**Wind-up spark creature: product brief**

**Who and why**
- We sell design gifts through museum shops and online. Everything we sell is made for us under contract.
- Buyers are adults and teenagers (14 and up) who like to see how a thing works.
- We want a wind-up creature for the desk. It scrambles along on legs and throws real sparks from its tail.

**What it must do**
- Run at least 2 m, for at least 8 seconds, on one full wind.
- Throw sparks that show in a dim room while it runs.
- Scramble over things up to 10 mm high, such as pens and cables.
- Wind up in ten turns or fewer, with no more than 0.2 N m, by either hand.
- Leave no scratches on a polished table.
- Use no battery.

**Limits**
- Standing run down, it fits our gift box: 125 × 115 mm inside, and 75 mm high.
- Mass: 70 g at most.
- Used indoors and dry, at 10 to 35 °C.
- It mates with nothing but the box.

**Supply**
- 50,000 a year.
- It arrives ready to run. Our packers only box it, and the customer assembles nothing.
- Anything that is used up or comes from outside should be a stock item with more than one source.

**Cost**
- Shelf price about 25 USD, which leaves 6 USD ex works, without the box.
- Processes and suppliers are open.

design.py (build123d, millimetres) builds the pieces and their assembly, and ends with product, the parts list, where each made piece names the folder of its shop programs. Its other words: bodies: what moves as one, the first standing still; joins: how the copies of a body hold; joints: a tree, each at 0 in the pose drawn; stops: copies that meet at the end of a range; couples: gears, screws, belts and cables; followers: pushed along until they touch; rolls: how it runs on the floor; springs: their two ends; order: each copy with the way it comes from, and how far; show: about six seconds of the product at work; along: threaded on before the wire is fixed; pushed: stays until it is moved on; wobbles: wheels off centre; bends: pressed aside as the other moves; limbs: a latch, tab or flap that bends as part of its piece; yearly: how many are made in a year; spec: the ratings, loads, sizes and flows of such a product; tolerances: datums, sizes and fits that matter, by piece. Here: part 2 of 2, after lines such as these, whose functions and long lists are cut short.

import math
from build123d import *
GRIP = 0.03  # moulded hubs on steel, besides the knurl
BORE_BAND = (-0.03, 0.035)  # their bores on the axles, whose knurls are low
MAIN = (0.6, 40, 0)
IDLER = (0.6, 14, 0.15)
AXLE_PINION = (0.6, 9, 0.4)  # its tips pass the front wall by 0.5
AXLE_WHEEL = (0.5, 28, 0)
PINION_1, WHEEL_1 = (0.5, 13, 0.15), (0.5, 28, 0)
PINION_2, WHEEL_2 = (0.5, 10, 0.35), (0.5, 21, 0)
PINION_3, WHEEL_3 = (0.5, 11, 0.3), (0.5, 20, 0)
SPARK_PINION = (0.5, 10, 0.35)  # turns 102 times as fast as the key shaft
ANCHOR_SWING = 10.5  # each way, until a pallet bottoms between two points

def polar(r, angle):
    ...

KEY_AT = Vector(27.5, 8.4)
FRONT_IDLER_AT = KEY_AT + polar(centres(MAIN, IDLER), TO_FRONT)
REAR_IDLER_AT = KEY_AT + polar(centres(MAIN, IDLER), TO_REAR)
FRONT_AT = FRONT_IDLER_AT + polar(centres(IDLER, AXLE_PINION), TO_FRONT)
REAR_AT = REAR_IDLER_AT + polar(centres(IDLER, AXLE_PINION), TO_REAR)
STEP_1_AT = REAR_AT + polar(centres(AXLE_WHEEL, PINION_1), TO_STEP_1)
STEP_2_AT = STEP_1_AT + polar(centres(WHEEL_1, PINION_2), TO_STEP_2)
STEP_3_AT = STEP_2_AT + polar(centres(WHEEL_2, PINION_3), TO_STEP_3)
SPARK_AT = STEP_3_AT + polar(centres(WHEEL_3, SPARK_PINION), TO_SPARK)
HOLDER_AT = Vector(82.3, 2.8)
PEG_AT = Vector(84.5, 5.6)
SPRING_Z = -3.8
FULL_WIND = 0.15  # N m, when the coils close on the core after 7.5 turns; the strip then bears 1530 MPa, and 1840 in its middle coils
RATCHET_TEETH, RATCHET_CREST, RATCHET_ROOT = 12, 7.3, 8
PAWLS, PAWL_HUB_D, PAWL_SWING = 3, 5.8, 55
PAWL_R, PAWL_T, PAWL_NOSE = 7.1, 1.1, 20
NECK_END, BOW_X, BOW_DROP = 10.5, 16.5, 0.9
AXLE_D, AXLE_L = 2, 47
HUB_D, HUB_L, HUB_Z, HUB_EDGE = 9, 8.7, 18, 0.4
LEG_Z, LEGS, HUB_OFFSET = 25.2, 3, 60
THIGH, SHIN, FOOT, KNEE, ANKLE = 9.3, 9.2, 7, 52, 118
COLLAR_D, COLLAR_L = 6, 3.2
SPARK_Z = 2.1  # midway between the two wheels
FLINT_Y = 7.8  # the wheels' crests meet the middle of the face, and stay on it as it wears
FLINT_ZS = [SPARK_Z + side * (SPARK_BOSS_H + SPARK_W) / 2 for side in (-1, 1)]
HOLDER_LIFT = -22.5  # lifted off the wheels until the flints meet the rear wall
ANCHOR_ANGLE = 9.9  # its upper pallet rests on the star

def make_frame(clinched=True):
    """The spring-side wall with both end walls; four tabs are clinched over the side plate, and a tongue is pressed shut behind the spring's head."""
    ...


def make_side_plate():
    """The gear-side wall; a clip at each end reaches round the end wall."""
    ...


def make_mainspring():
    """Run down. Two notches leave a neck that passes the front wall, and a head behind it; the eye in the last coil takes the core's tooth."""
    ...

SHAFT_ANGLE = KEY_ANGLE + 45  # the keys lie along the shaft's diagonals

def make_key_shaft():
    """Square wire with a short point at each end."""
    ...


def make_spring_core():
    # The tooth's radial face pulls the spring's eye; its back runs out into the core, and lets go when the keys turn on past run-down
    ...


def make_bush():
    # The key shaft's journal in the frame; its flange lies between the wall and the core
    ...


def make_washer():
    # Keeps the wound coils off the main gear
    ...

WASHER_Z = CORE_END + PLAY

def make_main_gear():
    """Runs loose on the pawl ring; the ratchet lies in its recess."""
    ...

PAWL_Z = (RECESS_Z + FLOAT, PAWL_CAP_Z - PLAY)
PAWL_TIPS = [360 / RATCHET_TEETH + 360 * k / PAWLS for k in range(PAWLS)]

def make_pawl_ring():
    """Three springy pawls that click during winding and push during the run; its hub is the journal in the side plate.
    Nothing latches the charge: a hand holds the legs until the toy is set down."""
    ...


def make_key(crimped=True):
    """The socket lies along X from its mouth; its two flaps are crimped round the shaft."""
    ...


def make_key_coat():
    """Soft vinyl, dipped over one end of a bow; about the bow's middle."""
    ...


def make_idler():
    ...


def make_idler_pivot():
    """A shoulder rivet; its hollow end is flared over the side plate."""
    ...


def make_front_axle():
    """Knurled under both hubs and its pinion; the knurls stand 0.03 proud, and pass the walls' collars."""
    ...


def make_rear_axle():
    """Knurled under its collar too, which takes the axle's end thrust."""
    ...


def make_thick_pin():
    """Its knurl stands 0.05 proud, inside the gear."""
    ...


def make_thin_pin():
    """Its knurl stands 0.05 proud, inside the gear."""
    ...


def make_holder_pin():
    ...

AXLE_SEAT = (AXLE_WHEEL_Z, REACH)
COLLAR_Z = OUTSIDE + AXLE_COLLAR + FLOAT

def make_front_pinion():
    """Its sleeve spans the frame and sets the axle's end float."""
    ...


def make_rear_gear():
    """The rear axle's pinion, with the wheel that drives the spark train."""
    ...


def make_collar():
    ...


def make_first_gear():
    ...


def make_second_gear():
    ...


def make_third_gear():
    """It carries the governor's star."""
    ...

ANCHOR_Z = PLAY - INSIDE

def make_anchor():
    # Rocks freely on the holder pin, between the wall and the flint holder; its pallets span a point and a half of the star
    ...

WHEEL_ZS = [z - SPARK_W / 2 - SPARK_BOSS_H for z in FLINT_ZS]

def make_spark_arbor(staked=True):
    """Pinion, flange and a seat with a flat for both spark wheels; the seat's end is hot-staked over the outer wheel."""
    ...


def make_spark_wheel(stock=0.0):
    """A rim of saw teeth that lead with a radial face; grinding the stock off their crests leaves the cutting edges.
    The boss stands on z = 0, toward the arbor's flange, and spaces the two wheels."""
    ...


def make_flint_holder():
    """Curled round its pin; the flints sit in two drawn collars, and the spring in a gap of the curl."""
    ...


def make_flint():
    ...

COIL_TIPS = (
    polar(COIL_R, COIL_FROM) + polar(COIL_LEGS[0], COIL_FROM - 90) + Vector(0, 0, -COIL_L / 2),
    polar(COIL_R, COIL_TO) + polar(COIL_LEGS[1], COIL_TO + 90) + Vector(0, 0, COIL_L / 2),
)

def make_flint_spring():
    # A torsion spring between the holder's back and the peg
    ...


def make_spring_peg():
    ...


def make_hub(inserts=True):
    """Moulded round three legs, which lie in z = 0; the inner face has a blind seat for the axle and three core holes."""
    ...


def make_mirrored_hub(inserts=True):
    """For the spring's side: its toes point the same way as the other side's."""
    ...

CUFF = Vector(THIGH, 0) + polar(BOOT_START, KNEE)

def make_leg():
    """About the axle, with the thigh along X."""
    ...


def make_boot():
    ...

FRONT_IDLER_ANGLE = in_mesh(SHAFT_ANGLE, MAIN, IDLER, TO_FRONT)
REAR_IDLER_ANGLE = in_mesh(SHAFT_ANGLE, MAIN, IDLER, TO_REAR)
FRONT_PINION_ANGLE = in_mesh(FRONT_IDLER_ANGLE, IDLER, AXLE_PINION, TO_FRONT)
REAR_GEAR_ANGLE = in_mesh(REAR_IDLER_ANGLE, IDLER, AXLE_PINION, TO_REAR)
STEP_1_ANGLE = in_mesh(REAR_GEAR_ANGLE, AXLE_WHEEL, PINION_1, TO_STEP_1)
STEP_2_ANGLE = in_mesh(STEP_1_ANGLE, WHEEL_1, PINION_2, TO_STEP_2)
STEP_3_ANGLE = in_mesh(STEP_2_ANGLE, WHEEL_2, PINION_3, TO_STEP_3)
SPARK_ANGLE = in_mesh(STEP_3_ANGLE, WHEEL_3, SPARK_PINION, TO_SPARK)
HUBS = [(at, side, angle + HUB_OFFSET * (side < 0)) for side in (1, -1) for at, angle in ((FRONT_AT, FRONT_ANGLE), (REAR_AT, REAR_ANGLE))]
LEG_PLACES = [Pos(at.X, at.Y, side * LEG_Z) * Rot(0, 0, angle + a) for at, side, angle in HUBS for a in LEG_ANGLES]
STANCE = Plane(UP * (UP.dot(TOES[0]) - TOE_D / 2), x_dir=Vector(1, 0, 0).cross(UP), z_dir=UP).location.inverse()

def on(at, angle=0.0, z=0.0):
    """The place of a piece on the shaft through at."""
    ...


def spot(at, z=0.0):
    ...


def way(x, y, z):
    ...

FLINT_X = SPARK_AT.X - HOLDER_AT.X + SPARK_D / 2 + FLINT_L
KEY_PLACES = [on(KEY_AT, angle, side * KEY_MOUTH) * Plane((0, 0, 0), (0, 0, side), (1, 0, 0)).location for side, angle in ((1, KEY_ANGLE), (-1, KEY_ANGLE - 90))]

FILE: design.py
if __name__ == "__main__":
    key, coat, idler, pivot, hub, leg, boot = make_key(), make_key_coat(), make_idler(), make_idler_pivot(), make_hub(), make_leg(), make_boot()
    mirrored_hub, thick_pin, thin_pin, wheel, flint = make_mirrored_hub(), make_thick_pin(), make_thin_pin(), make_spark_wheel(), make_flint()
    assembly = Compound(children=[
        STANCE * make_frame(),  # Frame-1
        STANCE * make_side_plate(),  # Side plate-1
        on(KEY_AT, z=SPRING_Z) * make_mainspring(),  # Mainspring-1
        on(KEY_AT, SHAFT_ANGLE) * make_key_shaft(),  # Key shaft-1
        on(KEY_AT, SHAFT_ANGLE) * make_spring_core(),  # Spring core-1
        on(KEY_AT, SHAFT_ANGLE) * make_bush(),  # Bush-1
        on(KEY_AT, SHAFT_ANGLE, WASHER_Z) * make_washer(),  # Washer-1
        on(KEY_AT, SHAFT_ANGLE) * make_pawl_ring(),  # Pawl ring-1
        on(KEY_AT, SHAFT_ANGLE) * make_main_gear(),  # Main gear-1
        *[place * key for place in KEY_PLACES],  # Key
        *[place * Pos(BOW_X, 0, -BOW_DROP) * Rot(turn, 0, 0) * coat for place in KEY_PLACES for turn in (0, 180)],  # Key coat
        *[on(at) * pivot for at in (FRONT_IDLER_AT, REAR_IDLER_AT)],  # Idler pivot
        on(FRONT_IDLER_AT, FRONT_IDLER_ANGLE) * idler,  # Idler-1
        on(REAR_IDLER_AT, REAR_IDLER_ANGLE) * idler,  # Idler-2
        on(FRONT_AT) * make_front_axle(),  # Front axle-1
        on(REAR_AT) * make_rear_axle(),  # Rear axle-1
        on(FRONT_AT, FRONT_PINION_ANGLE) * make_front_pinion(),  # Front pinion-1
        on(REAR_AT, REAR_GEAR_ANGLE) * make_rear_gear(),  # Rear gear-1
        on(REAR_AT, z=COLLAR_Z) * make_collar(),  # Collar-1
        *[on(at, angle, LEG_Z) * hub for at, side, angle in HUBS if side > 0],  # Hub
        *[on(at, angle, -LEG_Z) * mirrored_hub for at, side, angle in HUBS if side < 0],  # Mirrored hub
        *[STANCE * place * leg for place in LEG_PLACES],  # Leg
        *[STANCE * place * Pos(CUFF) * Rot(0, 0, KNEE) * boot for place in LEG_PLACES],  # Boot
        on(STEP_1_AT, STEP_1_ANGLE) * make_first_gear(),  # First gear-1
        on(STEP_2_AT, STEP_2_ANGLE) * make_second_gear(),  # Second gear-1
        on(STEP_3_AT, STEP_3_ANGLE) * make_third_gear(),  # Third gear-1
        on(SPARK_AT, SPARK_ANGLE) * make_spark_arbor(),  # Spark arbor-1
        *[on(at) * thick_pin for at in (STEP_1_AT, STEP_2_AT)],  # Thick pin
        *[on(at) * thin_pin for at in (STEP_3_AT, SPARK_AT)],  # Thin pin
        *[on(SPARK_AT, SPARK_ANGLE, z) * wheel for z in WHEEL_ZS],  # Spark wheel
        on(HOLDER_AT, ANCHOR_ANGLE, ANCHOR_Z) * make_anchor(),  # Anchor-1
        on(HOLDER_AT) * make_flint_holder(),  # Flint holder-1
        on(HOLDER_AT) * make_holder_pin(),  # Holder pin-1
        *[on(HOLDER_AT, z=z) * Pos(FLINT_X, FLINT_Y) * Rot(0, -90, 0) * flint for z in FLINT_ZS],  # Flint
        on(HOLDER_AT, z=SPARK_Z) * make_flint_spring(),  # Flint spring-1
        on(PEG_AT) * make_spring_peg(),  # Spring peg-1
    ])


def made(name, material, finish, **more):
    return {name: {"folder": name.lower().replace(" ", "_"), "material": material, "finish": finish, **more}}


def copies(name, *numbers):
    return [f"{name}-{n}" for n in numbers]


def legs_of(hub):
    return range((hub - 1) * LEGS + 1, hub * LEGS + 1)


def limbs_of(*hubs):
    return [copy for h in hubs for copy in [HUB_NAMES[h], *copies("Leg", *legs_of(h)), *copies("Boot", *legs_of(h))]]


def hinge(name, at, on_body="frame", **more):
    return {"name": name, "type": "hinge", "on": on_body, "moves": name, "at": spot(at), "axis": ACROSS, **more}


def mesh(follows, drive, follower, driver, *between):
    return {"follows": follows, "drive": drive, "ratio": -driver[1] / follower[1], "between": list(between)}


def pawl_limb(n, tip):
    """The part of a pawl that swings inward as it rides over a tooth."""
    rim = [polar(r, tip - a) for a in range(0, PAWL_SWING + 1, 5) for r in (PAWL_R - PAWL_T, PAWL_R if a > PAWL_NOSE else RATCHET_ROOT)]
    box = [[pick(p.X for p in rim) + more, pick(p.Y for p in rim) + more, z + more] for pick, z, more in zip((min, max), PAWL_Z, (-0.02, 0.02))]
    root = polar(PAWL_R - PAWL_T / 2, tip - PAWL_SWING) + Vector(0, 0, sum(PAWL_Z) / 2)
    return {"name": f"pawl {n}", "of": "Pawl ring-1", "box": box, "at": spot(KEY_AT + root.rotate(Axis.Z, SHAFT_ANGLE)), "axis": ACROSS, "range": [0, 7]}


def axle_bore(z):
    """The band of the bore that grips an axle's knurl at that level."""
    return {"features": [{"at": [0, 0, z], "d": AXLE_D - GRIP, "size": list(BORE_BAND)}]}


def put(*names, side=1, travel=20):
    return {"put": list(names), "from": way(0, 0, side), "travel": travel}


ACROSS = way(0, 0, 1)
ACETAL, WHITE = "acetal (POM)", "#f2f1ea plastic"
HUB_SEAT_Z = (HUB_Z + AXLE_L / 2) / 2 - LEG_Z
HUB_NAMES = dict(enumerate([*copies("Hub", 1, 2), *copies("Mirrored hub", 1, 2)], 1))

product = {
    "name": "Awika wind-up creature",
    "yearly": 50000,
    "pieces": {
        **made("Frame", "stainless steel 430", "stainless steel", set=True),
        **made("Side plate", "stainless steel 430", "stainless steel"),
        **made("Mainspring", "stainless spring steel 301", "stainless steel", flexible=True),  # power spring temper (EN 10151 +C1900); stress-relieved, it yields at about 1900 MPa
        **made("Key shaft", "steel C45", "nickel"),
        **made("Key", "structural steel S355", "nickel", set=True),
        **made("Key coat", "vinyl rubber (PVC plastisol)", "#ee2a22 plastic"),
        **made("Spring core", "steel C45", "steel"),
        **made("Bush", ACETAL, WHITE),
        **made("Washer", "stainless steel 430", "stainless steel"),
        **made("Pawl ring", ACETAL, WHITE),
        **made("Main gear", ACETAL, WHITE),
        **made("Idler", ACETAL, WHITE),
        **made("Idler pivot", "brass C260", "brass", set=True),
        **made("Front axle", "cold-heading steel C10C", "nickel"),
        **made("Rear axle", "cold-heading steel C10C", "nickel"),
        **made("Front pinion", ACETAL, WHITE),
        **made("Rear gear", ACETAL, WHITE),
        **made("Collar", ACETAL, WHITE),
        **made("Hub", "ABS", WHITE),
        **made("Mirrored hub", "ABS", WHITE),
        **made("Leg", "stainless spring steel 301", "stainless steel"),  # hard-drawn spring wire (EN 10270-3, 1.4310), which yields at 1400 MPa or more
        # A stock closed-end cap, dipped straight; it is pushed on warm, and the wire bends it to a boot
        "Boot": {"bought": "dip-moulded soft vinyl end cap 1 x 16", "material": "vinyl rubber (PVC plastisol)", "finish": "#ee2a22 plastic", "grams": 0.2},
        **made("First gear", ACETAL, WHITE),
        **made("Second gear", ACETAL, WHITE),
        **made("Third gear", ACETAL, WHITE),
        **made("Spark arbor", ACETAL, WHITE, set=True),
        **made("Thick pin", "cold-heading steel C10C", "nickel"),
        **made("Thin pin", "cold-heading steel C10C", "nickel"),
        **made("Spark wheel", "tool steel O1", "blackened steel"),
        **made("Anchor", "zinc", "zinc"),
        **made("Flint holder", "steel DC01", "zinc steel"),
        **made("Holder pin", "cold-heading steel C10C", "zinc steel"),
        **made("Flint spring", "stainless spring steel 301", "stainless steel", flexible=True),
        **made("Spring peg", ACETAL, WHITE),
        "Flint": {"bought": "lighter flint 2.4 x 5", "material": "ferrocerium", "finish": "dark grey", "grams": 0.152},
    },
    "tolerances": {
        "Hub": axle_bore(HUB_SEAT_Z),
        "Mirrored hub": axle_bore(-HUB_SEAT_Z),
        "Front pinion": axle_bore(sum(AXLE_SEAT) / 2),
        "Rear gear": axle_bore(sum(AXLE_SEAT) / 2),
        "Collar": axle_bore(COLLAR_L / 2),
    },
    "bodies": {
        "frame": ["Frame-1", "Mainspring-1"],
        "main gear": ["Main gear-1"],
        "keys": ["Key shaft-1", "Key-1", "Key-2", *copies("Key coat", 1, 2, 3, 4), "Spring core-1", "Bush-1", "Washer-1", "Pawl ring-1"],
        "front idler": ["Idler-1"],
        "rear idler": ["Idler-2"],
        "front axle": ["Front axle-1", "Front pinion-1", *limbs_of(1, 3)],
        "rear axle": ["Rear axle-1", "Rear gear-1", "Collar-1", *limbs_of(2, 4)],
        "first gear": ["First gear-1", "Thick pin-1"],
        "second gear": ["Second gear-1", "Thick pin-2"],
        "third gear": ["Third gear-1", "Thin pin-1"],
        "spark wheels": ["Spark arbor-1", "Thin pin-2", "Spark wheel-1", "Spark wheel-2"],
        "anchor": ["Anchor-1"],
        "flint holder": ["Flint holder-1", "Holder pin-1", "Flint-1", "Flint-2"],
    },
    "joins": [
        ["Frame-1", "Side plate-1", "stake"],
        *[[pivot, "Side plate-1", "stake"] for pivot in copies("Idler pivot", 1, 2)],
        *[[part, "Key shaft-1", "press"] for part in ("Spring core-1", "Bush-1", "Pawl ring-1")],
        *[[key, "Key shaft-1", "crimp"] for key in copies("Key", 1, 2)],
        *[[f"Key-{(n + 1) // 2}", f"Key coat-{n}", "overmould"] for n in range(1, 5)],
        *[[part, "Front axle-1", "press"] for part in ("Front pinion-1", "Hub-1", "Mirrored hub-1")],
        *[[part, "Rear axle-1", "press"] for part in ("Rear gear-1", "Collar-1", "Hub-2", "Mirrored hub-2")],
        *[[f"Leg-{n}", HUB_NAMES[h], "overmould"] for h in range(1, 5) for n in legs_of(h)],
        *[[f"Boot-{n}", f"Leg-{n}", "press"] for h in range(1, 5) for n in legs_of(h)],
        ["First gear-1", "Thick pin-1", "press"],
        ["Second gear-1", "Thick pin-2", "press"],
        ["Third gear-1", "Thin pin-1", "press"],
        *[[part, "Spark arbor-1", "press"] for part in ("Thin pin-2", "Spark wheel-1")],
        ["Spark arbor-1", "Spark wheel-2", "stake"],
        *[[part, "Flint holder-1", "press"] for part in ("Holder pin-1", "Flint-1", "Flint-2")],
    ],
    "joints": [
        hinge("main gear", KEY_AT),
        hinge("keys", KEY_AT, "main gear"),  # the ratchet lets it turn only the way that winds, for 7.5 turns until the coils close
        hinge("front idler", FRONT_IDLER_AT),
        hinge("rear idler", REAR_IDLER_AT),
        hinge("front axle", FRONT_AT),
        hinge("rear axle", REAR_AT),
        hinge("first gear", STEP_1_AT),
        hinge("second gear", STEP_2_AT),
        hinge("third gear", STEP_3_AT),
        hinge("spark wheels", SPARK_AT),
        hinge("anchor", HOLDER_AT, range=[-ANCHOR_SWING - ANCHOR_ANGLE, ANCHOR_SWING - ANCHOR_ANGLE]),
        hinge("flint holder", HOLDER_AT, range=[HOLDER_LIFT, 1]),  # with new flints; it follows their wear for 17 deg more
    ],
    "stops": [{"joint": "flint holder", "at": HOLDER_LIFT, "between": ["Flint-1", "Frame-1"]}],
    "couples": [
        mesh("front idler", "main gear", IDLER, MAIN, "Idler-1", "Main gear-1"),
        mesh("rear idler", "main gear", IDLER, MAIN, "Idler-2", "Main gear-1"),
        mesh("front axle", "front idler", AXLE_PINION, IDLER, "Front pinion-1", "Idler-1"),
        mesh("rear axle", "rear idler", AXLE_PINION, IDLER, "Rear gear-1", "Idler-2"),
        mesh("first gear", "rear axle", PINION_1, AXLE_WHEEL, "First gear-1", "Rear gear-1"),
        mesh("second gear", "first gear", PINION_2, WHEEL_1, "Second gear-1", "First gear-1"),
        mesh("third gear", "second gear", PINION_3, WHEEL_2, "Third gear-1", "Second gear-1"),
        mesh("spark wheels", "third gear", SPARK_PINION, WHEEL_3, "Spark arbor-1", "Third gear-1"),
    ],
    "followers": [
        {"joint": "anchor", "between": ["Anchor-1", "Third gear-1"], "pushed": True},
        {"joint": "flint holder", "between": ["Flint-1", "Spark wheel-1"], "toward": 1},
        *[{"joint": f"pawl {n + 1}", "between": [f"pawl {n + 1}", "Main gear-1"], "toward": -1} for n in range(PAWLS)],
    ],
    "limbs": [pawl_limb(n, tip) for n, tip in enumerate(PAWL_TIPS, 1)],
    "bends": [["Mainspring-1", "Spring core-1"]],
    "springs": [{"copy": "Flint spring-1", "from": ["flint holder", spot(HOLDER_AT + COIL_TIPS[0], SPARK_Z)], "to": ["frame", spot(HOLDER_AT + COIL_TIPS[1], SPARK_Z)]}],
    "order": [
        {"group": "side plate", "steps": [
            {"put": ["Side plate-1"]},
            put("Idler-1", "Idler-2", side=-1),
            put("Idler pivot-1", "Idler pivot-2", side=-1),
        ]},
        {"group": "key shaft", "steps": [
            {"put": ["Key shaft-1"]},
            put("Spring core-1", side=-1, travel=45),
            put("Bush-1", side=-1, travel=45),
            put("Washer-1", travel=45),
            put("Main gear-1", travel=45),
            put("Pawl ring-1", travel=45),
        ]},
        {"group": "front axle", "steps": [{"put": ["Front axle-1"]}, put("Front pinion-1", travel=35)]},
        {"group": "rear axle", "steps": [{"put": ["Rear axle-1"]}, put("Rear gear-1", travel=35)]},
        {"group": "first gear", "steps": [{"put": ["First gear-1"]}, put("Thick pin-1")]},
        {"group": "second gear", "steps": [{"put": ["Second gear-1"]}, put("Thick pin-2")]},
        {"group": "third gear", "steps": [{"put": ["Third gear-1"]}, put("Thin pin-1")]},
        {"group": "spark wheels", "steps": [{"put": ["Spark arbor-1"]}, put("Thin pin-2"), put("Spark wheel-1"), put("Spark wheel-2")]},
        {"group": "flint holder", "steps": [
            {"put": ["Flint holder-1"]},
            {"put": ["Flint-1", "Flint-2"], "from": way(-1, 0, 0), "travel": 8},
            {"put": ["Flint spring-1"], "from": way(1, 0, 0), "travel": 8},
            put("Holder pin-1"),
            put("Anchor-1", side=-1),
        ]},
        *[{"group": f"hub {h}", "steps": [
            {"put": copies("Leg", *legs_of(h))},
            put(HUB_NAMES[h], side=-side),  # moulded round the legs
            *[{"put": [f"Boot-{n}"], "along": f"Leg-{n}"} for n in legs_of(h)],
        ]} for h, (_, side, _) in enumerate(HUBS, 1)],
        *[{"group": f"key {k}", "steps": [
            {"put": [f"Key-{k}"]},
            # Each end is dipped
            *[{"put": [f"Key coat-{2 * k - 2 + n}"], "from": list((place * Rot(turn, 0, 0) * Pos(0, 1, 0)).position - place.position), "travel": 8} for n, turn in ((1, 0), (2, 180))],
        ]} for k, place in enumerate(KEY_PLACES, 1)],
        {"put": ["Frame-1"]},
        put("@flint holder"),
        put("@third gear"),
        put("@spark wheels"),
        put("@second gear"),
        put("@first gear"),
        put("Spring peg-1"),  # with the flint spring's short leg held back
        put("@rear axle", travel=35),
        put("@front axle", travel=35),
        # The tail is twisted to pass its head edgeways by the open tongue, and springs back flat; the tongue is then pressed shut
        {"put": ["Mainspring-1"], "from": way(0, 1, 0), "travel": 30},
        put("@key shaft", travel=50),  # then turned until the tooth drops into the eye
        # Teeth, ratchet, journals and pivots get a film of light plastics-safe grease (PAO, NLGI 1); star, anchor, spark wheels and flints stay dry
        put("@side plate", travel=40),
        put("Collar-1"),
        *[put(f"@hub {h}", side=side, travel=40) for h, (_, side, _) in enumerate(HUBS, 1)],  # in a jig: these angles keep the keys off the floor
        put("@key 1"),
        put("@key 2", side=-1),
    ],
    "rolls": {"along": [0, -1, 0], "wheels": [["front axle", *copies("Boot", *legs_of(1), *legs_of(3))], ["rear axle", *copies("Boot", *legs_of(2), *legs_of(4))]], "driven_by": "rear axle", "wobbles": True},
    "show": [{"move": {"keys": -720}, "seconds": 2}, {"move": {"main gear": 360}, "seconds": 4, "steady": True}],
    "spec": {
        "size": [102, 110, None],
        "grams": 57,
        "loads": [{"joint": "keys", "newton_metres": FULL_WIND}, {"joint": "main gear", "newton_metres": FULL_WIND}],
    },
}
